Hi, we want our own delivery robot for the wards: a self-driving machine with a closed, lockable cabinet that brings meals and medicine to isolation rooms, so that nurses walk less and carry less in and out. We'll build 200 a year, run them ourselves and pay for every repair. Our technicians must reach fuses, electronics and battery with hand tools. It has to carry 100 kg, 50 kg on each of two levels, with room on each for 530 x 325 mm meal trays and 250 mm of clear height. On top I'd like a place for our lidded totes, which have a 330 x 230 mm foot.

It shares corridors with beds and patients. Keep it under 700 mm wide, 950 long, 1,400 high and 135 kg empty. It should drive at 1 m/s, turn on the spot within a 1.2 m circle, climb 5 degree ramps fully loaded and cross 15 mm door sills. It must stop before it reaches a person, and stop anyway if it touches one. The open cabinet may reach no more than 250 mm beyond the nose, and nothing that moves by itself may press on a hand with more than 25 N. Staff identify themselves and choose a bed standing up.

We need eight hours on a charge and a recharge within six. If it dies in a doorway, one person must be able to push it away, loaded, with under 100 N, and get the medicine out without power. It's wiped with disinfectant every day, and 2 litres of spilled soup must stay in the cabinet and off the electronics.

## Design

**What ramps and sills ask of the wheels**

I plan for 120 kg empty and 220 kg loaded. On a 5 degree ramp the slope takes 220 x 9.81 x sin 5° = 188 N, and rolling drag at 2% adds 43 N. Two 200 mm drive wheels then need 231 / 2 x 0.1 = 11.6 N m each. A 48 V hub servo gives 15 N m rated and 30 N m peak, and its 115 rpm makes 1.2 m/s. Hub motors also leave the 292 mm between the wheel carriers free for a 248 mm wide battery.

The drive axle sits near mid-length. The farthest corner is then less than 490 mm from the turning centre.

**Keeping grip on uneven floors**

Two drive wheels and four castors on a rigid base lose grip in the first dip. Sprung drive wheels are the usual cure, but their grip doesn't grow with the load. Springs that press each wheel with 290 N just climb the ramp at a friction of 0.4. Going down, they leave 232 + 43 - 188 = 87 N to stop 220 kg, which takes 1.3 m from 1 m/s. Springs of 516 N a wheel would carry 1,032 N of the empty robot's 1,177 N and leave it rocking on two wheels.

So each drive wheel shares a rocker with a rear castor. The body stands on the two rocker pivots and two front castors. With the centre of mass estimated 60 mm ahead of the axle when loaded, each drive wheel carries 220 x 9.81 x 207/335 x 232/300 / 2 = 516 N, and about 300 N empty.

A 15 mm hump under a drive wheel tips the rocker 2.9 degrees one way and the body 2.0 the other, so the rockers get ±5 degrees between rubber pads. The pivot is only 50 mm above the floor: braking at 150 N a wheel takes 150 x 50/300 = 25 N off a rear castor, and the shift of weight about 35 N more, of the 87 N that it carries empty.

The carrier is a milled 6061 bar, 40 mm wide. It turns in flanged bushes on a 20 mm stainless pin, held in a 15 mm steel post between the chassis plates. The wheel pushes up 52.5 mm outboard of the post's inner face and the castor 2.5 mm, so the pin bends with 516 x 52.5 + 151 x 2.5 = 27,500 N mm, or 35 MPa.

**A cabinet between the wheels**

The trays settle the inside: 406 mm between the walls and 564 mm of shelf depth. The lower level has 292 mm clear under the shelf's lip, the upper one 287 mm under the door bolts. The liner is 1 mm stainless 304, welded on the bench and slid into a frame of 25 x 25 x 2 mm aluminium tube. If all 500 N of the lower load stood mid-span on one 412 mm floor rail, it would see 51.5 N m on 1,308 mm³, or 39 MPa, where even welded 6063-T6 yields at about 65. The 2 mm shelf, with its 500 N spread out, sees 500 x 396/8 = 24,800 N mm on 376 mm³, or 66 MPa of 304's 205, even without its lips.

A separate floor tray with a welded back and front lip catches spills. Inside it measures 391 mm by about 620 mm. A lip of 12.5 mm would hold 3 litres on the level, but only about 0.3 with the nose down a 5 degree ramp. So the lip is 35 mm high, and set back to clear the door lights. On the ramp that holds 391 x 35² / (2 x tan 5°) mm³ = 2.7 litres, or 2.6 less its bow, and it leaves 257 mm above it.

**Doors beside a bed**

One leaf across the front would swing out more than 400 mm. Two leaves reach about 200 mm at most. Each hangs on two gooseneck arms that carry it round the jamb from a pin behind the cover's corner.

A worm gear motor of 3.5 N m and 10 rpm opens a leaf through 105 degrees in about 1.8 s, and holds it without power. On the ramp the 1.7 kg leaf needs only 0.2 N m. A clutch between motor and crank slips at 2.5 N m, which is 10 N at the leaf's edge, 250 mm from the hinge, but more than 25 N closer than 100 mm to it. Its spring presses two linings of 8 mm mean radius with 500 N, so it relies on a friction of 0.31. A guard over the 100 mm beside the hinge would block the trays, so the leaves move only while someone holds a button on the screen. Spring-locked solenoid bolts hold the leaves shut, and a key on the back draws both without power.

**Covers and sheet for 200 a year**

At 200 a year the large curved covers are 3 mm ABS, vacuum formed and routed. Injection tools of this size would serve too few parts. Forming asks for draft, round edges and an even wall, so the hooks, lugs and snap forks inside are separate pieces of sintered nylon, bonded in. The small neck behind the screen is moulded, because it needs screw wells and speaker slots.

Chassis plates, brackets, liner and door pans are laser-cut and folded. The base plate is 6 mm steel and the upper plate 5 mm aluminium. The welded frame won't come out exact, so nearly all the holes that meet it let screws float 2 mm each way, under large washers.

**Stopping**

A safety laser scanner in the front slot watches a field that grows to 1.2 m at full speed. Contact edges front and rear, a stop button on the back and one on the hood beside the screen, the scanner and the brake release all act through a safety controller that cuts the drive and drops the spring brakes. If the brakes hold the motors' rated 15 N m, 343 N stop the loaded robot on the level, but only 155 N down a 5 degree ramp. From 1.2 m/s it would take 1.0 m there, which with reaction time nearly uses up the field, so the motor driver is set to 1 m/s at most. The stop then takes 1² x 220 / (2 x 155) = 0.71 m on the ramp and 0.32 m on the level.

The computer reads the scanner too, and slows the robot to 0.1 m/s when someone is in an outer field of 2.5 m. At 0.5 m/s² that takes (1² - 0.1²) / (2 x 0.5) = 0.99 m, so the robot creeps from about 1.5 m away, less its reaction time.

There is no scanner at the back, so the robot reverses at 0.1 m/s.

**Power, cables and a dead robot**

The 48 V, 20 Ah battery holds 960 Wh, which is 8.7 hours at 110 W. The dock's 5 A refills it in about four. One control board in the base and an identical one in the head keep the wiring short. The head's 24 V supply and CAN bus climb one side behind the liner, and the 12 V, screen and USB leads the other, through bushes in both plates. Saddles keep cables out of the battery's way, and the wheel leads have slack for the rockers.

A twist-lock knob on the back frees both brakes. Their levers need 16 mm of cable and 30 N each, so the pull is about 60 N plus cable friction. Left free on the ramp, the robot would run off with 188 - 43 = 145 N, so a grip at hand height that brakes when let go must replace the knob, which sits 215 mm above the floor.

**Building it and opening it again**

The base is built first: front castors on their bridge, the two wheel units, electronics, then the upper plate. Frame and liner follow, then battery, floor tray and shelf through the doorway. Doors, head plate, covers and screen come last.

Service runs the same way back. With the rear bumper unclipped, two screws and two snap forks free the rear cover, which bares the fuses and the base's boards. The battery comes out through the doorway after two screws each in shelf, tray and strap, and the computer lies under the same opening. The wheel discs are held by magnets and hide three of each side cover's four screws; the fourth is reached through the doorway.

**Check against the brief**

Size is met at 592 x 845 x 1,239 mm, and mass at an estimated 120 kg. Met by calculation are 50 kg a level, the trays, 1 m/s, the turning circle, the ramp and the recharge. The eight hours allow a mean draw of 120 W against the 110 W planned, and less as the battery ages, so they are to be tested. Lamps and electronics draw up to 89 W, and rolling loaded at 1 m/s adds 43 W at the wheels, so nonstop driving misses them. The mean over real rounds must be measured, and the battery enlarged if it passes 120 W. The tote's place is met by a 440 x 300 mm recess with a rubber mat, but the 220 kg leave out a full tote, so what does one weigh? The door's reach is met at 200 mm. The limit of 25 N on a hand is met at the leaf's edge with 10 N. Within 100 mm of the hinge a leaf can still press harder, but it moves only while someone holds the button, and never by itself. The contact edges, which trip at 20 to 150 N, may miss the limit. They must press with less than 25 N until the robot stands. The clutch's friction, and whether 2.5 N m also flattens the door seal, are to be tested. The touch screen, centred 1,146 mm up and leaning back 30 degrees, and the card reader serve a standing user.

The 15 mm sill is missed from a standstill. Each 100 mm front castor carries about 410 N, so the pair needs some 840 N of push, and the wheels give 600 N at peak, of which a friction of 0.4 passes on only 413 N. At 0.4 m/s the robot should roll over it, to be tested. At 10 mm the need is about 620 N, so a standing start is missed there too. Larger castors would swing wider, and their wells already come within 15 mm of the base plate's edge. Nor will 100 N push a dead robot over such a sill. Ramps of 5 degrees would still take up to 2 x 516 x sin 5° + 43 = 133 N, so could the buyer have these sills taken out?

Stopping short of a person is met by calculation going forward on the level. In reverse it rests on two ultrasonic probes, to be tested. On the ramp the stop takes 0.71 m of the 1.2 m field, which is to be tested. So is the stop on contact, which from 1 m/s still takes 0.32 m. The edge stands out only 13 mm, so for someone who steps in close that is missed, and needs a deeper edge or a lower speed. The outer field slows the robot to 0.1 m/s before it nears anyone in its path, though at that speed it can't cross the 15 mm sill. The flanks have no contact edge, so a touch there is missed; each must get one. The front and rear edges end 56 mm above the floor, so higher up a touch is missed too. Turning on the spot swings the tail's corners about 140 mm past the flanks, unseen by the scanner; sensors for that must be worked out. With one stop button, at the back, a person in front would rely on scanner and edge, so the second sits beside the screen, just over 1 m up.

Spills in the floor tray are met on the level; from the shelf they run down the walls past a seal, which is to be tested. With the nose down a 5 degree ramp the tray holds 2.6 litres, so that is met by calculation, though the meal trays must be lifted over the 35 mm lip. A hard stop with a full load, on the ramp or the level, tips the soup nearly twice as far, by 343 / (220 x 9.81) = 0.16. The tray then holds 391 x 35² / (2 x 0.16) mm³ = 1.5 litres, or 1.4 less its bow. Nearly empty, the robot stops harder: on a floor with good grip the soup tips by (300 + 24) / (120 x 9.81) = 0.275, and the tray holds 391 x 35² / (2 x 0.275) mm³ = 0.87 litres, or about 0.75 less its bow. So that is missed, and how much slops over is to be tested. A gutter behind the doors must catch it. With the nose up, 2 litres stand 30 mm deep at the back and cover the tray's two screws, 21 mm above its floor, which need sealing washers, not in the model yet, and are to be tested for leaks.

Unlocking without power is met: the key pulls 12 mm of wire for the bolts' 10, and the leaves then open by hand against the clutch's 10 N. On the level, pushing a dead robot should take 43 N plus motor drag, to be tested. Access with hand tools is met for battery, fuses, computer, converter and the base's boards. The motor driver lies under the computer's rack, 274 mm wide below a 264 mm opening, so its way out must be worked out. The head's board lies under screen and hood, and the contactor and the safety controller sit under the upper plate's rim, so reaching their screws is to be tested; if an angled key can't, the plate needs holes above them. Disinfectant is to be tested: alcohol can craze the acrylic panes, rings and door lights. Nothing is costed yet. Seven things still have to be worked out: the brake grip's lever, mount and cable run; contact edges that stay under 25 N; a place for the flanks' edges outside the wheel discs, with their leads; contact sensing higher up; sensors for the tail's swing; the motor driver's way out; and the soup's gutter. The model below doesn't have them yet, and I won't release it without them.

design.py (build123d, millimetres) builds the pieces and their assembly, and ends with product, the parts list, where each made piece names the folder of its shop programs. Its other words: joins: how the copies of a body hold; flexible: thin and springy; cables: drawn only; order: each copy with the way it comes from, and how far; show: about six seconds of the product at work; prop: only held or worked on; carries: the load of its use; yearly: how many are made in a year; spec: the ratings, loads, sizes and flows of such a product; tools: tool points with their payload. Part 1 of 5:

FILE: design.py
import collections
import functools
import math

from build123d import *

# Hospital delivery robot. The doors face -y, its left side is +x; the origin lies on the floor between the drive wheels.

# ---- Body seen from above
HALF, NOSE = 285, 278  # half width at the flank and at the nose
FRONT, FRONT_R, FRONT_CORNER = -436, 720, 60
REAR, REAR_R, REAR_CORNER = 374, 1200, 97
BOW_Y, NOSE_Y = -200, -400  # the flank draws in between these
WALL = 3  # formed covers
SEAM, GLUE = 1, 0.2  # gap between covers; bond line
HEM_Z, SLOT_Z, SEAM_Z, RIM_Z, DECK_Z = 46, 211, 840, 935, 1036

# ---- Hood: height, half width at flank and nose, setback of front and back
HOOD_ROWS = [(SEAM_Z - 10, HALF, NOSE, 0, 0), (900, 283.7, 269, 1.5, 1.3), (970, 282.4, 246, 4.5, 2.8), (1045, 279, 204, 10, 6)]
ROOF_Y, ROOF_FLAT, ROOF_DROP, HOOD_EDGE = 130, 200, 50, 14  # the roof is a low dome about this point, flat to this radius
TRAY_Y, TRAY_W, TRAY_L, TRAY_R, TRAY_DEPTH = 135, 440, 300, 40, 6
TRAY_Z, MAT_T = DECK_Z - TRAY_DEPTH, 4
PLINTH_Y, PLINTH_W, PLINTH_L, PLINTH_Z = -140, 210, 186, 1039
FLANK_Y, FLANK_CORNER = -116, 45  # front edge of the grey flank

# ---- Sensor bar
BAR_Z, BAR_END_Y, BAR_END_R, CROWN_Y = 899, -352, 12, -298
SENSOR_Z = 948
CAMERA_PANE, READER_PANE, CODE_PANE = (220, 38, 17), (58, 36, 3), (42, 40, 3)  # width, height, corner
SIDE_SENSOR_X, SIDE_SENSOR_TURN, BAR_LEAN = 175, 14, 3
PANE_T, PANE_TAPES = 2, (0.1, 0.2, 0.2)
EYE_D, EYE_X, CODE_EYE_D = 12, 93, 14  # the round lamp at the camera pane's end; the code scanner's lens

# ---- Doors
DOOR_X, DOOR_SPLIT, DOOR_TOP, DOOR_BOTTOM = 230, 4, 866, 257
DOOR_TOP_R, DOOR_INNER_R, DOOR_FOOT_R, DOOR_SWEEP_R = 30, 4, 72, 750
DOOR_FOOT_Z = DOOR_BOTTOM + DOOR_SWEEP_R - math.sqrt((DOOR_SWEEP_R - DOOR_FOOT_R) ** 2 - (DOOR_X - DOOR_FOOT_R) ** 2)
GUIDE_T, GUIDE_DEPTH, GUIDE_FOOT_Z, GUIDE_WRAP, DOOR_GAP = 3, 4, 270, 45, 4.5
DOORWAY_FOOT_R = 70  # leaves room for the light guide's end as the leaf swings
SCOOP_X, SCOOP_RUN, SCOOP_Z, SCOOP_SLOPE = 106, 22, 848, 18
DOOR_OPEN = 105

# ---- Wheel surround, ring and disc
RING_Z, RING_R, RING_BORE, DISC_R = 288, 198, 160, 180
SURROUND_Y, SURROUND_Z, SURROUND_R = -26, 292, 272
BEAD_R, BEAD_H, DISH_DEPTH, RING_T, DISC_T, DISC_BEVEL = 244, 6, 3, 8, 6, 4
DISH_X = HALF - DISH_DEPTH
FLANK_INSET = DISH_DEPTH + WALL
FLANK_X = HALF - FLANK_INSET - WALL  # inner face of the grey flank
DOT_Y, DOT_Z, REAR_DOT_X = -38, 640, 150  # screw heads on flank and back
COVER_HOLE, COVER_WASHER_D, COVER_WASHER_T = 9, 15, 2  # M5 screws float by 2 each way, to meet the welded studs

# ---- Chin: height and inset from the body's outline
CHIN_ROWS = [(HEM_Z - 30, 9), (72, 9), (90, 0), (SLOT_Z + 20, 0)]
CHIN_PLAN = dict(nose=NOSE - 6, front_corner=FRONT_CORNER + 15, bow_y=-60)
CHIN_Y, CHIN_TOP, RAMP_Y, CHIN_EDGE = -242, 146, -335, 16
LENS_Z, LENS_H, LENS_X, LENS_Y, LENS_RIM = 109, 22, 165, -335, 3
BAND_X, BAND_NOTCH_X, BAND_NOTCH_Z, BAND_WINDOW = 121, 102, 102, (46, 15)  # the light band between the chin's lenses
BAND_Z = (BAND_NOTCH_Z + LENS_Z + LENS_H / 2 + LENS_RIM) / 2
RAMP_R, RAMP_RISE, CHIN_DOT_X, CHIN_DOT_SLOPE, CHIN_DOT_HOLE, CHIN_DOT_RIBS = 136, 12, 230, 30, 6, 0.15  # a black plug on each side of the ramp
LIDAR_Y, LIDAR_HOLE = -376, 74

# ---- Rear cover: height and flare of the skirt
SKIRT = 10
SKIRT_ROWS = [(HEM_Z - 30, SKIRT), (140, SKIRT), (180, 0), (RIM_Z + 40, 0)]
REAR_SEAM_Y, FLANK_TOP = 272, RIM_Z + 6
TAIL_X, TAIL_NOTCH_X, TAIL_NOTCH_Z = (104, 200), 76, 115  # ends of each rear lens; the thin strip between the two
STOP_Z, RELEASE_Z, BUTTON_Z, KEY_X, KEY_Z = 845, 215, 262, 190, 880
SOCKET_Z, REAR_PROBE_X = 305, 150
STOP_SEAT_Y = REAR - FLANK_INSET - 12  # in its dish the stop button stays 13 behind the safety edge
FRONT_STOP = (-240, -200)  # the second stop button, on the hood beside the screen
REAR_SEAT_Y, REAR_DOT_Y = REAR - FLANK_INSET - 1, REAR - FLANK_INSET - 12

# ---- Screen: its face leans back about the middle of its window
SCREEN_Y, SCREEN_Z, SCREEN_LEAN = -209, 1146, 30
SCREEN_W, SCREEN_H, SCREEN_R, SCREEN_DROP = 402, 222, 26, 7
VIEW_W, VIEW_H, BEZEL_T, BEZEL_LIP, BEZEL_EDGE, BACK_DEPTH = 268, 150, 8, 2, 3, 32
MIC_COUNT, MIC_PITCH, MIC_V, MIC_D = 9, 34, -100, 4
SCREEN = Plane((0, SCREEN_Y, SCREEN_Z), (1, 0, 0), (0, -math.cos(math.radians(SCREEN_LEAN)), math.sin(math.radians(SCREEN_LEAN))))
SCREEN_BACK = -BEZEL_T - BACK_DEPTH
DISPLAY_W, DISPLAY_H = 288, 174  # 12 inch open-frame display
VESA = [(u, v - SCREEN_DROP) for u in (-37.5, 37.5) for v in (-37.5, 37.5)]  # VESA 75
BOSS_D, SCREEN_BOSSES = 12, [(u, v - SCREEN_DROP) for u in (-165, 165) for v in (-62, 62)]
STAND_T, STAND_END, STAND_HOLE_Y, STAND_HOLE, NECK_SCREW_X, NECK_SCREW_Z = 4, -65, -166, 50, 30, PLINTH_Z + 20
STAND_BEND = 8  # inner radius
NECK_Z = PLINTH_Z + 0.3

# ---- Bumpers, probes and cargo
BUMPER_Z, BUMPER_H, BUMPER_OUT, BUMPER_END = 31, 25, 13, (-338, 285)
PROBE_X, PROBE_Z, SIDE_PROBE_Y, SIDE_PROBE_Z, PROBE_D = (185, 207), 237, (-257, -279), 256, 14
PROBE_HOLE = PROBE_D + 0.2
TOTE_FOOT, TOTE_RIM, TOTE_H = (330, 230), (396, 274), 205

# ---- Chassis
PLATE_Z, BASE_T, UPPER_Z, UPPER_T = 39, 6, 220, 5
BASE_Z, FRAME_Z = PLATE_Z + BASE_T, UPPER_Z + UPPER_T
BAYS, LINER_BAY_X = [(132, -165, 165), (150, -316, -197)], 165  # service openings under the cargo floor: half width, front and back
CASTOR_AT, CASTOR_WELL = {-1: (168, -305), 1: (190, 270)}, {-1: 184, 1: 152}  # at the front (-1) and at the rear (1)
BRIDGE_T, BRIDGE_X, BRIDGE_TAB_X, BRIDGE_FOOT = 4, 140, 110, 28  # the rear bridge carries the boards and the dock
BRIDGE_IN, BRIDGE_OUT, BRIDGE_EDGE, BRIDGE_Z = 188, 337, 320, 104
FORE_T, FORE_X, FORE_TAB_X, FORE_OUT, FORE_EDGE, FORE_Z = 6, 216, 70, 335, 357, 134  # the front bridge carries the front castors
FORE_BEND, FORE_RELIEF = 8, 10  # its inner bend radius; the round-ended slots beside its front leg
BRIDGE_SCREWS = {-1: [(205, 18 - BRIDGE_IN), (58, -FORE_OUT - 18)], 1: [(120, BRIDGE_IN - 18), (92, BRIDGE_OUT + 18)]}  # on the left
POST_D, LONG_POST, SHORT_POST = 20, (246, 150), (180, -230)
GROMMET_D, RISER_X, RISER_Y = 22, 120, 272
LEAD_HOLE_D, LEAD_X, LEAD_Y = 12, 60, 316  # where a bumper's lead rises through its bridge
HOOK_X, HOOK_Y = 60, -410
BLOCK_W, BLOCK_L, BLOCK_H, BLOCK_WALL, BLOCK_HOLE = 24, 28, 20, 4, 22
FORK_T, FORK_H, FORK_BARB, FORK_PLAY, COVER_STUD_H = 5.5, 5.5, 0.6, 0.2, 6
CLIFF_X, CLIFF_Y, CLIFF_HOLES = 95, -398, 36
PILOT, LEAD_IN = 3.3, 0.5  # pilot for 4.2 tapping screws; chamfer of seats and ends

# ---- Drive wheels and suspension
TRACK, WHEEL_R, TYRE_W = 480, 100, 50
AXLE_D, AXLE_FLATS = 20, 17
TRAVEL, CARRIER_X, PIVOT_Y, PIVOT_Z = 5, 166, 68, 50  # degrees each way: the drive wheel follows 15 mm of hump or dip
CARRIER_W, CARRIER_NOSE, CARRIER_TAIL, CARRIER_LOW, CARRIER_HIGH, CAP_T = 40, -34, 180, -42, 8, 12
BELLY_Z, BELLY_L = 33, 40  # rocker and post reach down through the base plate round the pin
CAP_L, CLAMP_Y, CLAMP_THREAD = 64, 22, 24
TAIL_SEAT, TAIL_SCREWS, CASTOR_ARM_T = 110, (125, 168), 10
PIVOT_D, PIVOT_PLAY, PIVOT_HEAD_D, PIVOT_HEAD_T, PIVOT_FLOAT = 20, 0.04, 25, 3, 0.2
PIVOT_BUSH_D, PIVOT_BUSH_L, PIVOT_FLANGE_D, PIVOT_FLANGE_T = 23, 16.5, 30, 1.5
PIVOT_SHIM_D, PIVOT_SHIM_T = 28, 1.5  # DIN 988; picked to leave the float, whatever the thickness of the post's plate
CLIP_GROOVE_D, CLIP_GROOVE_W, CLIP_LAND = 19, 1.3, 2  # DIN 471, 20 x 1.2
CLIP_T, CLIP_LUG, CLIP_BACK, CLIP_HOLE, CLIP_GAP = 1.2, 4, 2.6, 2, 3.6
PIVOT_POST_T, PIVOT_POST_W, PIVOT_POST_Y, PIVOT_POST_HOLES = 15, 38, 111, 20
PIVOT_POST_X = CARRIER_X + CARRIER_W / 2 + PIVOT_FLANGE_T + PIVOT_POST_T / 2
PIVOT_GRIP = PIVOT_POST_T + CARRIER_W + 2 * PIVOT_FLANGE_T + PIVOT_FLOAT + PIVOT_SHIM_T
PIVOT_L = PIVOT_GRIP + CLIP_GROOVE_W + CLIP_LAND
BUFFER_W, BUFFER_L, BUFFER_T = 36, 30, 5
BUFFER_REACH = (PIVOT_Z - BASE_Z - BUFFER_T - (PIVOT_Z - WHEEL_R - CARRIER_LOW) / math.cos(math.radians(TRAVEL))) / math.tan(math.radians(TRAVEL))

# ---- Hand releases of the brakes and the door locks
LEVER_R, LEVER_SWING, LEVER_X, LEVER_ABUTMENT = 75, 12, 180, 36  # each brake's lever lets go at 30 N
RELEASE_STROKE = round(LEVER_R * math.radians(LEVER_SWING))
RELEASE_Y, KEY_Y, KNOB_D, PANEL_HOLE = 358, 338, 26, 19.2  # where the two units seat on their brackets
MOUNT_T, MOUNT_W, MOUNT_HOLES, RELEASE_SCREW_Y, KEY_SCREW_Y = 3, 44, 26, 284, 306

# ---- Electrics
BATTERY_W, BATTERY_L, BATTERY_H, BATTERY_Y, BATTERY_PLAY = 248, 136, 140, -84, 0.5
TRAY_T, TRAY_LIP, TRAY_HOLES, STRAP_X, STRAP_W = 3, 24, (200, 90), 146, 40
TRAY_SINK_D, TRAY_SINK = 7.5, 0.4  # the M3 heads lie so far under the battery
PAD_X, PAD_T, PAD_SQUEEZE = 98, 10, 3
BATTERY_TOP = BASE_Z + TRAY_T + BATTERY_H
SADDLE_X, SADDLE_Y, SADDLE_W, SADDLE_H = 139.5, 125, 22, 38
DRIVER_Y, DRIVER_HOLES = 94, (160, 60)
RACK_X, RACK_Z, RACK_L, RACK_T, RACK_HOLES = 112, 115, 124, 4, (256, 100)
COMPUTER_HOLES, FAN_Z, FAN_HOLES = (180, 80), 80, 40
CONVERTER_Y, CONVERTER_HOLES = -236, (164, 60)
SWITCHGEAR_X, SWITCHGEAR_Y, SWITCHGEAR_HOLES, RESISTOR_X, RESISTOR_Y = 154, -105, 68, 117, -240
LIDAR_HOLES, LIDAR_Z, LIDAR_SCREW_X, LIDAR_SCREW_Z, LIDAR_LEAD_Z, LIDAR_PLATE_T = 44, 107, 42, 117, 141, 3
BOARD_T, STANDOFF_H, BOARD_EDGE = 1.6, 10, 5
POWER_BOARD, POWER_AT = (130, 90), (-72, 262)
CONTROL_BOARD, CONTROL_AT, HEAD_CONTROL_AT = (120, 90), (72, 262), (0, 130)
POWER_PLUGS = {"battery": (-48, -12), "drive": (-12, -30), "converter": (22, -34), "dock": (20, 34), "socket": (42, 34)}
CONTROL_PLUGS = {"supply": (-42, -36), "motor 1": (-22, -36), "motor 2": (-2, -36), "bus": (18, -37), "in 5": (38, -37), "out 1": (-45, 37), "out 2": (-36, 37), "out 3": (-27, 37),
                 "out 4": (-18, 37), "out 5": (-9, 37), "in 1": (4, 37), "in 2": (17, 37), "in 3": (30, 37), "in 4": (43, 37), "probes 1": (54, -24), "probes 2": (54, -8)}
DOCK_W, DOCK_Z, DOCK_H, DOCK_Y, DOCK_SCREW_X, DOCK_SCREW_Z = 136, 88, 48, 380, 80, 76
DOCK_EYE_X, DOCK_EYE_D = 55, 10
DOCK_WALL, DOCK_SLEEVE_D = 5, 6  # the screws clamp brass sleeves, so that no contact pressure passes through the nylon
CONTACT_L, CONTACT_W, CONTACT_T, CONTACT_PITCH, CONTACT_HOLES = 84, 13, 4, 22, 56

# ---- Cabinet
TUBE, TUBE_WALL, TUBE_R = 25, 2, 0.5
CARGO_W, CARGO_H, LINER_T, LINER_R, SHIM_T = 406, 630, 1, 2, 2
LINER_Z, LINER_FRONT, LINER_BACK = FRAME_Z + TUBE, -364, 215
LINER_TOP = LINER_Z + CARGO_H + 2 * LINER_T
LINER_MID, ROOF_Z = (LINER_Z + LINER_TOP) / 2, LINER_TOP - 1  # the liner clears the roof rails
FLOOR_Z, FLOOR_T, FLOOR_SIDE, FLOOR_LIP, FLOOR_GAP = LINER_Z + LINER_T, 2.5, 40, 37.5, 5  # nose down a 5 degree ramp, the tray holds 2.6 litres
FLOOR_W, FLOOR_END = CARGO_W - 2 * FLOOR_GAP, LINER_BACK - LINER_T - FLOOR_GAP - FLOOR_T
LIP_INSET, ROOF_INSET, LIP_FLAT, TOE_Y, TOE_Z = 6, 14, 20, -398, 335
LIP_SETBACK = 4  # the tray's lip stands so far behind the floor's edge, clear of the door lights
SEAL_H, SEAL_WALL, SEAL_PRESS = 8, 1, 0.3
FLOOR_SCREWS = [(x, FLOOR_Z + 24) for x in (-150, 150)]
CLINCH_HOLE, SPACER_HOLE = 5.4, 7.1  # for M4 clinch nuts and clinch standoffs
FRAME_IN = CARGO_W / 2 + LINER_T + SHIM_T
RAIL_X, RAIL_FRONT, RAIL_BACK, UPRIGHT_Y = FRAME_IN + TUBE / 2, -345, LINER_BACK + TUBE, -245
FRAME_BOLTS, FLOOR_RAILS, HEAD_SCREWS = (-300, -120, 125, 185), (-181, 180), (-300, -40, 185)
KEY_HOLE = 19  # a frame bolt and its large washer pass the tube's top wall and seat on the lower one
FRAME_HOLE = 10  # the M6 bolts float by 2 each way in the upper plate, to meet the welded frame
SHEET_HOLE = 8.5  # so do the tapping screws in liner and head plate, under large washers
CROSS_PILOT, UPRIGHT_PILOT = 120, 200
SPIDER_R = 101  # circle of the three screws under each disc
HEAD_Z, HEAD_T, HEAD_X, HEAD_BACK, HEAD_TONGUE = LINER_TOP + TUBE, 4, 272, 320, 90
HEAD_TOP = HEAD_Z + HEAD_T
SHELF_T, SHELF_W, SHELF_FRONT, SHELF_BACK, SHELF_SCREW = 2, 396, -356, 208, (190, -322)
HOOD_POST_D, SPIGOT_D, DECK_WASHER_D, DECK_WASHER_T, STUD_D, BRACKET_T = 16, 9, 18, 1.6, 14, 2
SCREEN_POSTS = [(x, y) for x in (-60, 60) for y in (-120, -88)]
DECK_POSTS = [(x, TRAY_Y + y) for x in (-185, 185) for y in (-115, 115)]
SENSOR_Y, SENSOR_FEET = -378, [(-115, -394), (115, -394)]
CAMERA, CAMERA_TILT, CAMERA_FOLD_Z, CAMERA_UP = (124, 29, 26), 25, 942, 24  # it looks down, and sees the floor from 0.7 m ahead
RADIO_AT, RADIO_HOLES = (130, -20), 112
SPEAKER_Y, SPEAKER_HOLES, ANTENNAS = -110, 84, [(-150, -140), (150, -140)]
SPEAKER_SCREWS = [(s * SPEAKER_HOLES / 2, SPEAKER_Y) for s in (-1, 1)]
HEAD_GROMMETS = [(s * x, y) for s in (-1, 1) for x, y in ((RISER_X, RISER_Y), (250, -110))]

# ---- Door gear, on the left side
HINGE_X, HINGE_Y, MOTOR_Y = 251.5, -378.5, -300
ARM_T, ARM_IN, ARM_OUT, ARM_SPOKE, KNUCKLE_R, ARM_END_X, ARM_W = 8, 27, 37, -204, 5.5, 110, 10
ARM_PAD_W, ARM_PAD_X = 14, 192  # it is wider where its screws pass
ARM_Z, LOW_ARM_Z, HINGE_PLATE_T, THRUST = 800, 368, 6, 1
FORK_GAP, CHEEK_T, CHEEK_SCREWS = 10, 4, [(x, -328) for x in (248, 266)]  # plate and cheek hold each pin at both ends
DRIVE_TOP, HINGE_TOP = ARM_Z - THRUST, LOW_ARM_Z - THRUST
DRIVE_Z = DRIVE_TOP - HINGE_PLATE_T
THROW, THROW_ANGLE, LINK_T, LINK_W, CRANK_T = 35, -143, 4, 10, 5
LINK_Z = ARM_Z + ARM_T + THRUST
CRANK_Z = LINK_Z + LINK_T + THRUST
PIN_D, PIN_NECK, PIN_BUSH, PIN_BUSH_L, PIN_FLANGE = 5, 2, 7, 5, 11
HUB_D, HUB_SEAT, HUB_PLAY, HUB_THREAD, HUB_FLAT, HUB_SET_Z, LINING_T = 20, 12, 0.1, 10, 4, 4, 1
DISC_SPRING_H = 1.1  # 1.35 when free; it presses with 500 N
HUB_BODY = CRANK_Z - LINING_T - ARM_Z
HUB_SHOULDER, HUB_BORE = HUB_BODY + 2 * LINING_T + CRANK_T - 0.5, 10
HUB_L, HUB_WASHER = HUB_BODY + 23, 2
PAN_T, PAN_Y, PAN_IN, PAN_OUT, PAN_FLANGE, PAN_LOW, PAN_HIGH, PAN_GLUE = 2, -376, 26, 210, 16, 340, 840, 0.1
BOLT_X, BOLT_Y, BOLT_W, BOLT_TIP, BOLT_STROKE, LOCK_HOLES, LOCK_WIRE_Z = 52, -354, 10, 855, 10, 42, 25
ARM_SCREWS, STRIKER_SCREWS, STRIKER_Z, STRIKER_TOP, STRIKER_T = (122, 180), (BOLT_X - 11, BOLT_X + 11), 830, 861, 4
GASKET_Z, GASKET_D, GASKET_WALL, GASKET_SQUEEZE = (386, 786), 10, 1, 2
END_SWITCHES = [(ARM_SPOKE - 10, 30), (ARM_SPOKE + DOOR_OPEN + 23, 11.5)]  # angle and radius about the hinge: shut, open; the spoke's edge leaves the first at 0.6 degrees
SWITCH_Z, SWITCH_PITCH = ARM_Z - 1, 0.5  # set by their M5 x 0.5 threads
OPEN_STOP_R, OPEN_STOP_D = 21, 8.5  # the open leaf's arms meet the heads of two cap screws
OPEN_STOP = (ARM_SPOKE + DOOR_OPEN + math.degrees(math.asin((KNUCKLE_R + OPEN_STOP_D / 2) / OPEN_STOP_R)), OPEN_STOP_R)
SHUT_STOP_Z, FILAMENT = LINER_MID - 11, 1.5

# ---- Cover fixings
COVER_BLOCK_Y, FLANK_BLOCK_Y = -178, 190
STUD_L = FLANK_X - RAIL_X - TUBE / 2
BACKING_Z = (420, 670)  # two studs on each rear upright back the flank's free edge
LUG_Y, LUG_Z, LUG_T = UPRIGHT_Y - TUBE / 2 - STUD_L, 700, 10
MAGNET_D, MAGNET_BORE, MAGNET_T = 20, 10, 5
KEEPER_T = RING_T - MAGNET_T

# ---- Rubber foot with stud, as sold
FOOT_D, FOOT_D2, FOOT_H, FOOT_STUD, FOOT_L, FOOT_PLATE = 15, 12.6, 15, 4, 13, 1.5

# ---- Swivel castors, as sold
# wheel diameter and width, total height; plate's length, width and thickness; bolt holes along, across and their size;
# axle behind the swivel axis, hub length, axle bolt; fork's sheet; swivel bearing's diameter and height
Castor = collections.namedtuple("Castor", "d w h plate_l plate_w plate_t holes_l holes_w hole trail hub axle t race race_h")
CASTORS = {-1: Castor(100, 32, 128, 100, 85, 3, 80, 60, 9, 38, 44, 10, 2.5, 64, 10),
           1: Castor(75, 25, 100, 77, 67, 2.5, 61.5, 51.5, 8.2, 30, 32, 8, 2.5, 50, 9)}

# ---- Worm gear motor, as sold
GEAR_BOX_L = 58  # gearbox length
GEAR_BOX_W = 40  # gearbox width
GEAR_BOX_H = 33  # gearbox height
GEAR_END = 18  # from the shaft to the gearbox's far end
GEAR_MOTOR = 31.5  # motor diameter
GEAR_MOTOR_L = 52  # motor length
GEAR_SHAFT = 8  # output shaft's diameter
GEAR_OUT = 15  # shaft beyond the mounting face
GEAR_FLAT = 7  # shaft across its flat
GEAR_FLAT_L = 12  # length of the flat
GEAR_BOSS = 13  # diameter of the bush round the shaft
GEAR_BOSS_H = 1  # height of that bush
GEAR_HX = 48  # fixing holes, along the gearbox
GEAR_HY = 30  # fixing holes, across
GEAR_SCREW = 4  # fixing thread, metric coarse
GEAR_DEEP = 6  # depth of the thread

# ---- Board standoff, as sold
STANDOFF_M, STANDOFF_PITCH, STANDOFF_STUD, STANDOFF_AF, STANDOFF_DEPTH = 3, 0.5, 6, 5.5, 6

# ---- Emergency stop button, as sold
STOP_D = 16  # threaded body in the hole
STOP_COLLAR = 20  # collar diameter
STOP_COLLAR_H = 5  # collar height
STOP_HEAD = 40  # mushroom head diameter
STOP_HEAD_H = 14  # head height
STOP_RISE = 27  # head's top above the panel, without a key
STOP_TRAVEL = 4  # travel to the latch
STOP_PANEL = 2  # panel thickness that it is drawn for
STOP_MAX_PANEL = 3.5  # thickest panel
STOP_NUT = 20  # fixing ring diameter
STOP_NUT_H = 4  # fixing ring height
STOP_DEEP = 28  # depth behind the panel's front, without solder tabs
STOP_BLOCK_W = 8.8  # width of one contact block
STOP_BLOCK_L = 17.8  # length of the contact blocks
STOP_BLOCKS = 2  # contact blocks side by side
STOP_TAB = (2.8, 0.5, 6)  # solder tab

SIDES = (-1, 1)
UP, DOWN, AHEAD, ASTERN = (0, 0, 1), (0, 0, -1), (0, -1, 0), (0, 1, 0)
FROM_FRONT = Plane((0, FRONT - 10, 0), (1, 0, 0), AHEAD)
FROM_REAR = Plane((0, REAR + 10, 0), (-1, 0, 0), ASTERN)
FROM_SIDE = {s: Plane((s * (HALF + 10), 0, 0), (0, s, 0), (s, 0, 0)) for s in SIDES}
LOW = (Align.CENTER, Align.CENTER, Align.MIN)
HIGH = (Align.CENTER, Align.CENTER, Align.MAX)


# ======== Outlines and bodies that several pieces share

def plan(inset=0.0, half=HALF, nose=NOSE, front=FRONT, rear=REAR, front_corner=FRONT_CORNER, rear_corner=REAR_CORNER, bow_y=BOW_Y):
    """The body seen from above: bowed front and back, flanks that draw in toward the nose, round corners."""
    bow = ((NOSE_Y - bow_y) ** 2 + (half - nose) ** 2) / (2 * (half - nose)) - inset
    half, front, rear, fr, rr = half - inset, front + inset, rear - inset, FRONT_R - inset, REAR_R - inset
    apart = math.hypot(half - bow, bow_y - front - fr)
    turn = math.atan2(bow_y - front - fr, half - bow) + math.acos((fr ** 2 + apart ** 2 - bow ** 2) / (2 * fr * apart))
    fx, fy = fr * math.cos(turn), front + fr + fr * math.sin(turn)
    ry = rear - rr + math.sqrt(rr ** 2 - half ** 2)
    with BuildSketch(mode=Mode.PRIVATE) as outline:
        with BuildLine():
            ThreePointArc((-fx, fy), (0, front), (fx, fy))
            ThreePointArc((half, ry), (0, rear), (-half, ry))
            for s in SIDES:
                TangentArc((s * half, bow_y), (s * fx, fy), tangent=(0, -1))
                Line((s * half, bow_y), (s * half, ry))
        make_face()
        fillet(outline.vertices().group_by(Axis.Y)[0], front_corner - inset)
        fillet(outline.vertices().group_by(Axis.Y)[-1], rear_corner - inset)
    return outline.sketch.face()


def patch(u0, u1, v0, v1, radius=0):
    """A rectangle by its edges."""
    with BuildSketch(mode=Mode.PRIVATE) as outline:
        with Locations(((u0 + u1) / 2, (v0 + v1) / 2)):
            Rectangle(abs(u1 - u0), abs(v1 - v0))
        if radius:
            fillet(outline.vertices(), radius)
    return outline.sketch.face()


def block(x0, x1, y0, y1, z0, z1):
    """A box by its faces."""
    return Solid.make_box(abs(x1 - x0), abs(y1 - y0), abs(z1 - z0), Plane((min(x0, x1), min(y0, y1), min(z0, z1))))


def taper(plane, width, height, radius, depth, slope, grow=0.0, reach=20):
    """A rounded recess or boss with sloping walls: its flat lies depth under the plane, and it widens outward."""
    lean = math.tan(math.radians(slope))
    wider = grow / math.cos(math.radians(slope))
    rows = [(-depth - grow, wider - grow * lean), (reach, wider + (reach + depth) * lean)]
    return Solid.make_loft([plane.offset(z) * patch(-width / 2 - g, width / 2 + g, -height / 2 - g, height / 2 + g, radius + g).outer_wire() for z, g in rows], ruled=True)


def disc(u, v, d):
    with BuildSketch(mode=Mode.PRIVATE) as outline:
        with Locations((u, v)):
            Circle(d / 2)
    return outline.face()


def grid(across, along, x=0, y=0):
    """Four points round (x, y)."""
    return [(x + i * across / 2, y + j * along / 2) for i in SIDES for j in SIDES]


def both(*points):
    """These points of the left side, and their twins on the right."""
    return [(s * x, y) for x, y in points for s in SIDES]


def board_holes(size, at=(0, 0)):
    return grid(size[0] - 2 * BOARD_EDGE, size[1] - 2 * BOARD_EDGE, *at)


def seat(point, out=UP):
    """A place whose z points out of the face that a part seats on."""
    level = Vector(UP).cross(Vector(out))
    return Plane(point, level if level.length > 1e-6 else (1, 0, 0), out).location


def holes(d, points, out=UP, depth=None):
    """Round holes in the piece being built: through, or so deep."""
    with Locations(*[seat(p, out) for p in points]):
        Hole(d / 2, depth)


def folded(points, thickness, radius):
    """The section of a bent sheet, from the corners of its middle line and its inner bend radius."""
    points = [Vector(p) for p in points]
    ways = [(b - a).normalized() for a, b in zip(points, points[1:])]
    sides = {}
    for s in SIDES:
        normals = [Vector(-w.Y, w.X) * s for w in ways]
        pairs = zip([normals[0], *normals], [*normals, normals[-1]])
        sides[s] = [p + (a + b) * (thickness / 2 / (1 + a.dot(b))) for p, (a, b) in zip(points, pairs)]
    with BuildSketch(mode=Mode.PRIVATE) as section:
        Polygon(*sides[-1], *sides[1][::-1], align=None)
        for k in range(1, len(points) - 1):
            turn = ways[k - 1].cross(ways[k]).Z
            for s in SIDES:
                fillet(section.vertices().sort_by_distance(sides[s][k])[0], radius + thickness * (turn * s < 0))
    return section.face()


def routed(trims):
    """What the router takes out of a formed cover: each outline, from its plane to its depth."""
    return [Solid.extrude(plane * face, -plane.z_dir * depth) for plane, faces, depth in trims for face in faces]


def front_y(x, inset=0.0):
    """Where the bowed front lies at x."""
    return FRONT + FRONT_R - math.sqrt((FRONT_R - inset) ** 2 - x ** 2)


def door_outline(side, foot, top, foot_radius):
    """Both doors seen from the front, grown by so much at the sides, the foot and the top."""
    x, sweep = DOOR_X + side, DOOR_SWEEP_R + foot
    z = DOOR_BOTTOM + DOOR_SWEEP_R - math.sqrt(sweep ** 2 - x ** 2)
    with BuildSketch(mode=Mode.PRIVATE) as outline:
        with BuildLine():
            ThreePointArc((-x, z), (0, DOOR_BOTTOM - foot), (x, z))
            Polyline((x, z), (x, DOOR_TOP + top), (-x, DOOR_TOP + top), (-x, z))
        make_face()
        fillet(outline.vertices().group_by(Axis.Y)[0], foot_radius)
        fillet(outline.vertices().group_by(Axis.Y)[-1], DOOR_TOP_R + side)
    return outline.sketch.face()


def doorway():
    return door_outline(GUIDE_T + DOOR_GAP, GUIDE_T, 2 * GUIDE_T, DOORWAY_FOOT_R)


def swung(angle, radius, about=(HINGE_X, HINGE_Y)):
    """A point of the left door gear; the angle runs from straight ahead toward the outside."""
    return about[0] + radius * math.sin(math.radians(angle)), about[1] - radius * math.cos(math.radians(angle))


def on_front(x, z, inset=0.0):
    """A place on the bowed front, z pointing out."""
    return seat((x, front_y(x, inset), z), (x, front_y(x, inset) - FRONT - FRONT_R, 0))


def on_nose(side, y, z):
    """A place on the flank where it draws in, z pointing out."""
    bow = ((NOSE_Y - BOW_Y) ** 2 + (HALF - NOSE) ** 2) / (2 * (HALF - NOSE))
    reach = math.sqrt(bow ** 2 - (y - BOW_Y) ** 2)
    return seat((side * (HALF - bow + reach), y, z), (side * reach, y - BOW_Y, 0))


def probe_seats(side):
    return [*[on_front(side * x, PROBE_Z) for x in PROBE_X], *[on_nose(side, y, SIDE_PROBE_Z) for y in SIDE_PROBE_Y]]


def rear_probe_seat(side):
    reach = math.sqrt((REAR_R - FLANK_INSET) ** 2 - REAR_PROBE_X ** 2)
    return seat((side * REAR_PROBE_X, REAR - REAR_R + reach, PROBE_Z), (side * REAR_PROBE_X, reach, 0))


def on_roof(x, y):
    """A place on the hood's domed roof, z pointing out."""
    fall = ((ROOF_Y - FRONT - ROOF_FLAT) ** 2 + ROOF_DROP ** 2) / (2 * ROOF_DROP)
    reach = math.hypot(x, y - ROOF_Y)
    lean = math.asin((reach - ROOF_FLAT) / fall)
    return seat((x, y, DECK_Z - fall * (1 - math.cos(lean))), (x * math.tan(lean), (y - ROOF_Y) * math.tan(lean), reach))


def on_ramp(x, slope, inset=0.0):
    """A place on the chin's hollow ramp, where it rises at this angle."""
    start, slope = math.atan2(RAMP_RISE, RAMP_Y - FRONT + 10), math.radians(slope)
    y, z, radius = RAMP_Y - RAMP_R * math.sin(start), CHIN_TOP + RAMP_RISE + RAMP_R * math.cos(start), RAMP_R + inset
    return seat((x, y + radius * math.sin(slope), z - radius * math.cos(slope)), (0, -math.sin(slope), math.cos(slope)))


def block_seats():
    """Where the fixing blocks are bonded to the covers: the block's y points at the wall."""
    place = lambda x, y, z, wx, wy: Plane((x, y, z), (wy, -wx, 0), UP).location
    chin, skirt = FRONT_R - CHIN_ROWS[0][1] - WALL, REAR_R - FLANK_INSET - WALL
    on_arc = lambda x, r, y0, way: place(x, y0 + way * (reach := math.sqrt(r ** 2 - (BLOCK_W / 2) ** 2 - x ** 2)), BASE_Z, x, way * reach)
    seats = {"chin": [on_arc(x, chin, FRONT + FRONT_R, -1) for x in (-45, 45)],
             "rear": [on_arc(x, skirt, REAR + SKIRT - REAR_R, 1) for x in (-140, 140)]}
    for s in SIDES:
        seats["flank", s] = [place(s * FLANK_X, FLANK_BLOCK_Y, BASE_Z, s, 0)]
        seats["cover", s] = [place(s * (HALF - WALL), COVER_BLOCK_Y, BASE_Z, s, 0)]
    return seats


def cover_studs():
    """Where the fixing blocks' forks grip."""
    middles = [(p * Pos(0, -BLOCK_HOLE)).position for seats in block_seats().values() for p in seats]
    return [(p.X, p.Y) for p in middles]


def spider():
    """The three screws under a wheel disc, as y and z."""
    return [(SPIDER_R * math.sin(math.radians(a)), RING_Z + SPIDER_R * math.cos(math.radians(a))) for a in (0, 120, 240)]


RING_LEAD = (60, RING_Z + 110)  # y and z of the hole for the ring light's lead


# ======== Hood and sensor bar

@functools.cache
def head_body(inset):
    """The head: walls that lean in toward the nose, a roof that falls to the front, a round edge."""
    fall = ((ROOF_Y - FRONT - ROOF_FLAT) ** 2 + ROOF_DROP ** 2) / (2 * ROOF_DROP)
    with BuildPart() as body:
        loft([Pos(0, 0, z) * plan(inset, half, nose, FRONT + f, REAR - r) for z, half, nose, f, r in HOOD_ROWS])
        with BuildSketch(Plane.YZ):
            with BuildLine():
                deck = Line((ROOF_Y, DECK_Z - inset), (ROOF_Y + ROOF_FLAT, DECK_Z - inset))
                slope = JernArc(deck @ 1, (1, 0), fall - inset, -22)
                Polyline(slope @ 1, ((slope @ 1).X, DECK_Z + 50), (ROOF_Y, DECK_Z + 50), deck @ 0)
            make_face()
        revolve(axis=Axis((0, ROOF_Y, 0), UP), mode=Mode.SUBTRACT)
        walls = [e for f in body.faces() if min(v.Z for v in f.vertices()) < SEAM_Z for e in f.edges()]
        fillet([e for e in walls if min(v.Z for v in e.vertices()) > RIM_Z], HOOD_EDGE - inset)
    return body.part


@functools.cache
def hood_body(inset):
    tray = taper(Plane((0, TRAY_Y, DECK_Z)), TRAY_W, TRAY_L, TRAY_R, TRAY_DEPTH, 55, inset, 4)
    plinth = taper(Plane((0, PLINTH_Y, PLINTH_Z), (1, 0, 0), DOWN), PLINTH_W, PLINTH_L, 44, 0, 60, -inset, 20)
    return head_body(inset) - tray + plinth


def hood_blank():
    """The hood as it comes off the tool."""
    return (hood_body(0) - hood_body(WALL)).split(Plane.XY.offset(SEAM_Z + SEAM))


def hood_trims():
    window = patch(-SIDE_SENSOR_X - 45, SIDE_SENSOR_X + 45, SENSOR_Z - 35, SENSOR_Z + 33, 8)  # behind the sensor bar
    screws = [disc(x, y, SPIGOT_D + 1) for x, y in SCREEN_POSTS + DECK_POSTS] + [disc(x, y, 6.6) for x, y in SPEAKER_SCREWS]
    return [(Plane.XY.offset(PLINTH_Z + 10), [disc(0, STAND_HOLE_Y, STAND_HOLE), *screws], 40),
            (FROM_REAR, [patch(-HALF + 36, HALF - 36, SEAM_Z - 80, RIM_Z, 6)], 80),
            (FROM_FRONT, [doorway(), window], 90),
            *[(FROM_SIDE[s], [patch(s * FLANK_Y, s * (REAR + 80), SEAM_Z - 80, RIM_Z, FLANK_CORNER)], 60) for s in SIDES]]


def make_hood():
    with BuildPart() as hood:
        add(hood_blank())
        add(routed(hood_trims()), mode=Mode.SUBTRACT)
        with Locations(on_roof(*FRONT_STOP)):
            Cylinder(STOP_D / 2 + 0.1, 4 * WALL, mode=Mode.SUBTRACT)
    return hood.part


def make_deck_mat():
    with BuildPart() as mat:
        with BuildSketch():
            RectangleRounded(TRAY_W - 2, TRAY_L - 2, TRAY_R - 1)
        extrude(amount=MAT_T)
        holes(DECK_WASHER_D + 2, [(x, y - TRAY_Y, MAT_T) for x, y in DECK_POSTS])  # round the washers
    return mat.part


def pane_seats():
    """The flat seats of the camera's, the reader's and the code scanner's pane."""
    sides = [Plane(Location((s * SIDE_SENSOR_X, front_y(SIDE_SENSOR_X) + 4, SENSOR_Z), (0, 0, s * SIDE_SENSOR_TURN)) * Rot(90 - BAR_LEAN, 0, 0)) for s in SIDES]
    return [Plane((0, FRONT + 12, SENSOR_Z), (1, 0, 0), AHEAD), *sides]


@functools.cache
def bar_body(inset):
    seats = zip(pane_seats(), (CAMERA_PANE, READER_PANE, CODE_PANE))
    with BuildPart() as body:
        add(head_body(inset - WALL - GLUE))
        add([taper(plane, w + 3, h + 3, r + 1.5, 0, 32, inset, 16) for plane, (w, h, r) in seats], mode=Mode.SUBTRACT)
        rims = body.faces().sort_by_distance((0, FRONT, BAR_Z))[0].inner_wires()
        fillet([edge for rim in rims for edge in rim.edges()], WALL + 1 - inset)
    return body.part


def bar_blank():
    return (bar_body(0) - bar_body(WALL)) & block(-HALF - 10, HALF + 10, FRONT - 10, CROWN_Y + 1, BAR_Z, DECK_Z + 10)


def bar_trims():
    shoulder, wide, reach = HALF - 42, HALF - 20, CROWN_Y + 30
    with BuildSketch(mode=Mode.PRIVATE) as behind:
        with BuildLine():
            ThreePointArc((-shoulder, BAR_END_Y), (0, CROWN_Y), (shoulder, BAR_END_Y))
            Polyline((shoulder, BAR_END_Y), (wide, BAR_END_Y), (wide, reach), (-wide, reach), (-wide, BAR_END_Y), (-shoulder, BAR_END_Y))
        make_face()
    sights = [patch(-80, EYE_X + EYE_D / 2 + 2, SENSOR_Z - 13, SENSOR_Z + 13, 6), *[patch(s * SIDE_SENSOR_X - 14, s * SIDE_SENSOR_X + 14, SENSOR_Z - 13, SENSOR_Z + 13, 5) for s in SIDES]]
    end = lambda s: patch(s * (BAR_END_Y - BAR_END_R - 12), s * reach, BAR_Z - 30, DECK_Z + 30) - patch(s * FRONT, s * BAR_END_Y, BAR_Z, DECK_Z + 90, BAR_END_R)
    return [(FROM_FRONT, sights, 60), *[(FROM_SIDE[s], end(s).faces(), 41) for s in SIDES],
            (Plane.XY.offset(DECK_Z), [behind.face()], 64)]


def make_sensor_bar():
    with BuildPart() as bar:
        add(bar_blank())
        add(routed(bar_trims()), mode=Mode.SUBTRACT)
    return bar.part


def pane(size, eye=None):
    with BuildPart() as sheet:
        with BuildSketch():
            RectangleRounded(*size)
        extrude(amount=PANE_T)
        if eye:
            holes(eye[1], [(eye[0], 0, PANE_T)])
    return sheet.part


def make_camera_pane():
    return pane(CAMERA_PANE, (EYE_X, EYE_D + 0.2))


def make_reader_pane():
    return pane(READER_PANE)


def make_code_pane():
    return pane(CODE_PANE, (0, CODE_EYE_D + 0.2))


def make_code_lens():
    with BuildPart() as lens:
        Cylinder(CODE_EYE_D / 2, PANE_T, align=LOW)
    return lens.part


# ======== Side covers, chin, flanks and back

@functools.cache
def side_body(inset):
    """The body, with the bead and the dish of the left wheel surround."""
    foot, crest, floor = HALF - inset, HALF + BEAD_H - inset, DISH_X - inset
    dish, axle = RING_R + 1 + 0.3 * inset, Axis((0, 0, RING_Z), (1, 0, 0))
    with BuildPart() as body:
        extrude(Pos(0, 0, HEM_Z - 60) * plan(inset), SEAM_Z + 80)
        with BuildSketch(Plane.XY.offset(RING_Z)):
            Polygon((foot - 10, 0), (crest, 0), (crest, RING_R + 22), (foot - 1, BEAD_R), (foot - 10, BEAD_R), align=None)
        revolve(axis=axle)
        with BuildSketch(Plane.XY.offset(RING_Z)):
            Polygon((floor, 0), (crest + 1, 0), (crest + 1, dish + 16), (floor, dish), align=None)
        revolve(axis=axle, mode=Mode.SUBTRACT)
    return body.part


def side_blank():
    return (side_body(0) - side_body(WALL)) & block(SEAM / 2, HALF + 20, FRONT - 10, SURROUND_Y + SURROUND_R + 1, HEM_Z, SEAM_Z)


def side_trims():
    back = SURROUND_Y + SURROUND_R + 60
    with BuildSketch(mode=Mode.PRIVATE) as flank:
        add(patch(FLANK_Y, back, SURROUND_Z, SEAM_Z + 30))
        add(patch(SURROUND_Y, back, HEM_Z - 60, SURROUND_Z))
        add(disc(SURROUND_Y, SURROUND_Z, 2 * SURROUND_R), mode=Mode.SUBTRACT)
        fillet(flank.vertices().sort_by_distance((FLANK_Y, SURROUND_Z + SURROUND_R, 0))[0], 18)
    screws = [disc(y, z, COVER_HOLE) for y, z in spider()]
    inside = Plane((HALF - 20, 0, 0), AHEAD, (-1, 0, 0))
    return [(FROM_SIDE[1], [patch(FRONT - 30, CHIN_Y, HEM_Z - 30, SLOT_Z, 6)], 45),
            (FROM_FRONT, [doorway(), patch(-60, HALF - 28, HEM_Z - 30, SLOT_Z, 6)], 85),
            (inside, [face.mirror(Plane.YZ) for face in (flank.face(), disc(*RING_LEAD, 12), *screws)], 30)]


@functools.cache
def make_left_cover():
    with BuildPart() as cover:
        add(side_blank())
        add(routed(side_trims()), mode=Mode.SUBTRACT)
        with Locations(*probe_seats(1)):
            Cylinder(PROBE_HOLE / 2, 4 * WALL, mode=Mode.SUBTRACT)
    return cover.part


def make_right_cover():
    with BuildPart() as cover:
        add(make_left_cover().mirror(Plane.YZ))
    return cover.part


def make_light_ring():
    with BuildPart() as ring:
        Cylinder(RING_R, RING_T, align=LOW)
        Hole(RING_BORE)
    return ring.part


def make_magnet_keeper():
    """A thick steel washer under a cover screw; a ring magnet on the wheel disc slips over the screw's head onto it."""
    return sleeve(MAGNET_D, 5.5, KEEPER_T)


def make_wheel_disc():
    with BuildPart() as cover:
        Cylinder(DISC_R, DISC_T, align=LOW)
        chamfer(cover.edges().sort_by(Axis.Z)[-1], DISC_BEVEL)
    return cover.part


@functools.cache
def chin_body(inset):
    with BuildPart() as body:
        loft([Pos(0, 0, z + inset / 4) * plan(inset + step, **CHIN_PLAN) for z, step in CHIN_ROWS], ruled=True)
        with BuildSketch(Plane.YZ):
            with BuildLine():
                shelf = Line((FRONT - 10, CHIN_TOP - inset), (RAMP_Y, CHIN_TOP + RAMP_RISE - inset))
                ramp = JernArc(shelf @ 1, shelf % 1, RAMP_R + inset, 52)
                Polyline(ramp @ 1, ((ramp @ 1).X, 0), (REAR + 10, 0), (REAR + 10, 300), (FRONT - 10, 300), shelf @ 0)
            make_face()
        extrude(amount=HALF + 30, both=True, mode=Mode.SUBTRACT)
        top = [f for f in body.faces() if f.center().Z > CHIN_TOP - 5 and f.normal_at().Z > 0.6]
        fillet([e for f in top for e in f.edges() if abs(e.center().X) > 1 or e.center().Y < FRONT + 10], CHIN_EDGE - inset)
    return body.part


def chin_blank():
    return (chin_body(0) - chin_body(WALL)) & block(-HALF - 10, HALF + 10, FRONT - 10, CHIN_Y - SEAM, HEM_Z, SLOT_Z + 5)


def lens_windows(side, grow=0.0, z=LENS_Z, inner=LENS_X):
    """A chin lens seen from the front, where its window is, and from the side, where it lies on the chin."""
    low, high, r = z - LENS_H / 2 - grow, z + LENS_H / 2 + grow, 6 + grow
    return [(FROM_FRONT, [patch(side * (inner - grow), side * (HALF - 22), low, high, r)], 80),
            (FROM_SIDE[side], [patch(side * (FRONT + 40), side * (LENS_Y + grow), low, high, r)], 60)]


def band_window(grow=0.0):
    u, v = BAND_WINDOW[0] / 2 + grow, BAND_WINDOW[1] / 2 + grow
    return patch(-u, u, BAND_Z - v, BAND_Z + v, 3 + grow)


def chin_trims():
    """The scanner's slot is open to the rear, so that the chin slides off forward."""
    scanner = patch(-LIDAR_HOLE / 2, LIDAR_HOLE / 2, LIDAR_Y - LIDAR_HOLE / 2, CHIN_Y + 20, 6)
    return [(Plane.XY.offset(SLOT_Z + 5), [scanner], 85), (FROM_FRONT, [band_window(), *[lens_windows(s)[0][1][0] for s in SIDES]], 80)]


def chin_dots():
    return [on_ramp(s * CHIN_DOT_X, CHIN_DOT_SLOPE) for s in SIDES]


def make_chin():
    with BuildPart() as chin:
        add(chin_blank())
        add(routed(chin_trims()), mode=Mode.SUBTRACT)
        with Locations(*chin_dots()):
            Cylinder(CHIN_DOT_HOLE / 2, 4 * WALL, mode=Mode.SUBTRACT)
    return chin.part


CHIN_LAMP = Plane((236, -381, 0), (1, 1, 0), (-1, 1, 0))  # where the lamp sits behind a chin lens
BAND_LAMP = Plane((0, FRONT + WALL + 1, BAND_Z), (1, 0, 0), ASTERN)
TAIL_LAMP = Plane((sum(TAIL_X) / 2, REAR - 15, 0), (1, 0, 0), AHEAD)


def make_chin_lens():
    """A cap that lies on the chin, a plug in its window and a flat for the lamp."""
    band = lambda outer, inner: Solid.extrude((Pos(0, 0, -LENS_H) * (plan(outer, **CHIN_PLAN) - plan(inner, **CHIN_PLAN))).face(), (0, 0, 2 * LENS_H))
    (front, side), (plug, _) = routed(lens_windows(1, LENS_RIM, 0, BAND_X + SEAM / 2 + LENS_RIM)), routed(lens_windows(1, -0.8, 0))
    with BuildPart() as lens:
        add(band(-2, -0.1) & (front + side))
        add((band(-0.1, WALL) & plug).split(Plane.XZ.offset(-FRONT - 62), Keep.TOP))
        add(Solid.extrude(CHIN_LAMP * patch(-22, 22, -7, 7), CHIN_LAMP.z_dir * -30) & band(1, 40))
    return lens.part


def light_band(half, notch_x, notch_z):
    """The band between two lenses, seen square on; its lower edge slants down at both ends."""
    low, high = LENS_Z - LENS_H / 2 - LENS_RIM, LENS_Z + LENS_H / 2 + LENS_RIM
    corners = [(notch_x, notch_z), (half - 3, low), (half, low), (half, high)]
    with BuildSketch(mode=Mode.PRIVATE) as outline:
        Polygon(*corners, *[(-x, z) for x, z in corners[::-1]], align=None)
    return outline.face()


def make_chin_strip():
    """It lies on the chin; a plug through the window carries its lamp."""
    with BuildPart() as strip:
        extrude(Pos(0, 0, LENS_Z - LENS_H) * (plan(-2, **CHIN_PLAN) - plan(-0.1, **CHIN_PLAN)), 2 * LENS_H)
        add(routed([(FROM_FRONT, [light_band(BAND_X, BAND_NOTCH_X, BAND_NOTCH_Z)], 80)]), mode=Mode.INTERSECT)
        extrude(Plane.XZ.offset(-BAND_LAMP.origin.Y) * band_window(-0.5), WALL + 2)
    return strip.part


def skirt_plan(inset, flare=SKIRT):
    return plan(inset + FLANK_INSET, rear=REAR + flare, rear_corner=REAR_CORNER + flare)


@functools.cache
def rear_body(inset):
    """The back with its skirt, and flat seats for the buttons, the socket and two screws: place, diameter, depth and the run of their walls."""
    seats = [(0, STOP_SEAT_Y, STOP_Z, STOP_HEAD + 4, 13, 26), *[(0, REAR_SEAT_Y, z, 26, 2, 8) for z in (BUTTON_Z, SOCKET_Z)], *[(s * REAR_DOT_X, REAR_DOT_Y, DOT_Z, 20, 8, 32) for s in SIDES]]
    with BuildPart() as body:
        loft([Pos(0, 0, z - inset / 8) * skirt_plan(inset, flare) for z, flare in SKIRT_ROWS], ruled=True)
        for x, y, z, d, rise, run in seats:
            radius = d / 2 + inset * math.tan(math.atan2(rise, run) / 2)
            with Locations(seat((x, y - inset, z), ASTERN)):
                Cone(radius, radius + run, rise, align=LOW, mode=Mode.SUBTRACT)
    return body.part


def rear_blank():
    """It ends under the hood's rim, and comes straight off to bare the fuses and the boards."""
    return (rear_body(0) - rear_body(WALL)) & block(-HALF, HALF, REAR_SEAM_Y, REAR + 20, HEM_Z, RIM_Z - SEAM)


def tail_window(side, grow=0.0, z=LENS_Z):
    return patch(-side * (TAIL_X[0] - grow), -side * (TAIL_X[1] + grow), z - LENS_H / 2 - grow, z + LENS_H / 2 + grow, 6 + grow)


def rear_trims():
    dock = patch(-DOCK_W / 2 - 1, DOCK_W / 2 + 1, DOCK_Z - DOCK_H / 2 - 1, DOCK_Z + DOCK_H / 2 + 1, 6)
    mounts = [disc(0, STOP_Z, STOP_D + 0.2), disc(0, BUTTON_Z, PANEL_HOLE), disc(0, SOCKET_Z, PANEL_HOLE), disc(0, RELEASE_Z, KNOB_D + 4), disc(-KEY_X, KEY_Z, PANEL_HOLE + 4),
              *[disc(s * REAR_DOT_X, DOT_Z, COVER_HOLE) for s in SIDES]]
    return [(FROM_REAR, [dock, *[tail_window(s) for s in SIDES], *mounts], 50)]


def make_rear_cover():
    with BuildPart() as cover:
        add(rear_blank())
        add(routed(rear_trims()), mode=Mode.SUBTRACT)
        with Locations(*[rear_probe_seat(s) for s in SIDES]):
            Cylinder(PROBE_HOLE / 2, 4 * WALL, mode=Mode.SUBTRACT)
    return cover.part

def make_tail_lens():
    band = lambda outer, inner: Solid.extrude((Pos(0, 0, -LENS_H) * (skirt_plan(outer) - skirt_plan(inner))).face(), (0, 0, 2 * LENS_H))
    window = lambda grow: routed([(FROM_REAR, [tail_window(1, grow, 0)], 50)])[0]
    with BuildPart() as lens:
        add(band(-1.5, -0.1) & window(LENS_RIM))
        add(band(-0.1, WALL) & window(-0.3))
        add(Solid.extrude(TAIL_LAMP * patch(-22, 22, -7, 7), TAIL_LAMP.z_dir * -30) & band(1, 40))
    return lens.part


def make_tail_strip():
    """It takes its light from the lenses at its ends."""
    with BuildPart() as strip:
        extrude(Pos(0, 0, LENS_Z - LENS_H) * (skirt_plan(-1.5) - skirt_plan(-0.1)), 2 * LENS_H)
        add(routed([(FROM_REAR, [light_band(TAIL_X[0] - LENS_RIM - SEAM / 2, TAIL_NOTCH_X, TAIL_NOTCH_Z)], 50)]), mode=Mode.INTERSECT)
    return strip.part


def make_flank_panel():
    with BuildPart() as panel:
        extrude(patch(FLANK_Y - 25, REAR_SEAM_Y - SEAM, HEM_Z, FLANK_TOP, 2), WALL)
        holes(COVER_HOLE, [(y, z, WALL) for y, z in [*spider(), (DOT_Y, DOT_Z)]])
        holes(12, [(*RING_LEAD, WALL)])
    return panel.part


def make_fixing_block():
    """Bonded inside a cover; its fork snaps round a stud on the base plate, under the stud's head, and lets go at 20 N."""
    slot, throat = PIN_D / 2 + FORK_PLAY, PIN_D / 2 - FORK_BARB
    with BuildPart() as boss:
        Box(BLOCK_W, BLOCK_WALL, BLOCK_H, align=(Align.CENTER, Align.MAX, Align.MIN))
        with BuildSketch():
            Polygon((slot, 0), (slot, 6 - BLOCK_HOLE), (1, 4 - BLOCK_HOLE), (1, slot - BLOCK_HOLE), (slot, slot - BLOCK_HOLE), (slot, -BLOCK_HOLE - 0.5), (throat, -BLOCK_HOLE - 1.5),
                    (throat, -BLOCK_HOLE - 2), (slot + FORK_T / 2, -BLOCK_L), (slot + FORK_T, -BLOCK_L), (slot + FORK_T, 0), align=None)
            mirror(about=Plane.YZ)
        extrude(amount=FORK_H)
    return boss.part


def make_sill_hook():
    """Bonded under the doorway; its fork slides over a screw head on the upper plate."""
    with BuildPart() as hook:
        extrude(Pos(0, 0, -8) * plan(WALL + 0.1), 16)
        add(block(HOOK_X - 12, HOOK_X + 18, FRONT, HOOK_Y + 11, -8, 8), mode=Mode.INTERSECT)
        with BuildSketch():
            with Locations((HOOK_X - 15, HOOK_Y)):
                SlotCenterToCenter(32, 9.2)
        extrude(amount=8, both=True, mode=Mode.SUBTRACT)
    return hook.part


def make_cover_lug():
    """Bonded high inside a side cover; its screw is driven through the open doorway."""
    with BuildPart() as lug:
        with BuildSketch() as outline:
            add(patch(RAIL_X - 10, HALF, LUG_Y - LUG_T, LUG_Y))
            add(patch(FLANK_X - 3, HALF, LUG_Y - LUG_T - 15, LUG_Y + 15))
            fillet(outline.vertices().group_by(Axis.X)[1], 3)
            add(plan(WALL + 0.1), mode=Mode.INTERSECT)
        extrude(amount=10, both=True)
        with BuildSketch(Plane.XZ.offset(-LUG_Y)):
            with Locations((RAIL_X, 0)):
                SlotOverall(8.5, 5.5)
        extrude(amount=LUG_T, mode=Mode.SUBTRACT)
    return lug.part


# ======== Doors

@functools.cache
def door_body(inset):
    """The bowed front, with the finger scoop at the top of the left leaf."""
    slope, lean = math.radians(SCOOP_SLOPE), math.radians(35)
    y = FRONT + inset / math.cos(slope)
    with BuildPart(mode=Mode.PRIVATE) as scoop:
        with BuildSketch(Plane.YZ):
            Polygon((y - 20 * math.tan(slope), SCOOP_Z - 20), (y + 60 * math.tan(slope), SCOOP_Z + 60), (y - 30, SCOOP_Z + 60), (y - 30, SCOOP_Z - 20), align=None)
        revolve(axis=Axis((0, FRONT + FRONT_R, 0), UP))
        out = Vector(SCOOP_X, front_y(SCOOP_X) - FRONT - FRONT_R, 0).normalized()
        across = out.cross(Vector(SCOOP_RUN, 0, DOOR_TOP - SCOOP_Z)).normalized()
        split(bisect_by=Plane((SCOOP_X, front_y(SCOOP_X), DOOR_TOP), z_dir=out * math.cos(lean) + across * math.sin(lean)).offset(-inset))
    with BuildPart() as body:
        extrude(Pos(0, 0, DOOR_BOTTOM - 40) * plan(inset), DOOR_TOP - DOOR_BOTTOM + 80)
        add(scoop.part, mode=Mode.SUBTRACT)
    return body.part


def leaf_outline(grow=0.0):
    with BuildSketch(mode=Mode.PRIVATE) as leaf:
        add(door_outline(grow, grow, grow, DOOR_FOOT_R + grow))
        split(bisect_by=Plane.YZ.offset(DOOR_SPLIT - grow))
        fillet(leaf.vertices().sort_by_distance((0, DOOR_TOP, 0))[0], DOOR_INNER_R + grow)
    return leaf.face()


def door_blank():
    return (door_body(0) - door_body(WALL)) & block(DOOR_SPLIT + GLUE, DOOR_X - GLUE, FRONT - 10, NOSE_Y + 20, DOOR_BOTTOM + GLUE, DOOR_TOP - GLUE)


def door_trims():
    inside = Plane((0, NOSE_Y + 20, 0), (-1, 0, 0), ASTERN)
    return [(inside, (patch(-30, DOOR_X + 30, DOOR_BOTTOM - 30, DOOR_TOP + 30) - leaf_outline(-GLUE)).mirror(Plane.YZ).faces(), 80)]


@functools.cache
def make_left_door_skin():
    with BuildPart() as skin:
        add(door_blank())
        add(routed(door_trims()), mode=Mode.SUBTRACT)
    return skin.part


def make_right_door_skin():
    with BuildPart() as skin:
        add(make_left_door_skin().mirror(Plane.YZ))
    return skin.part
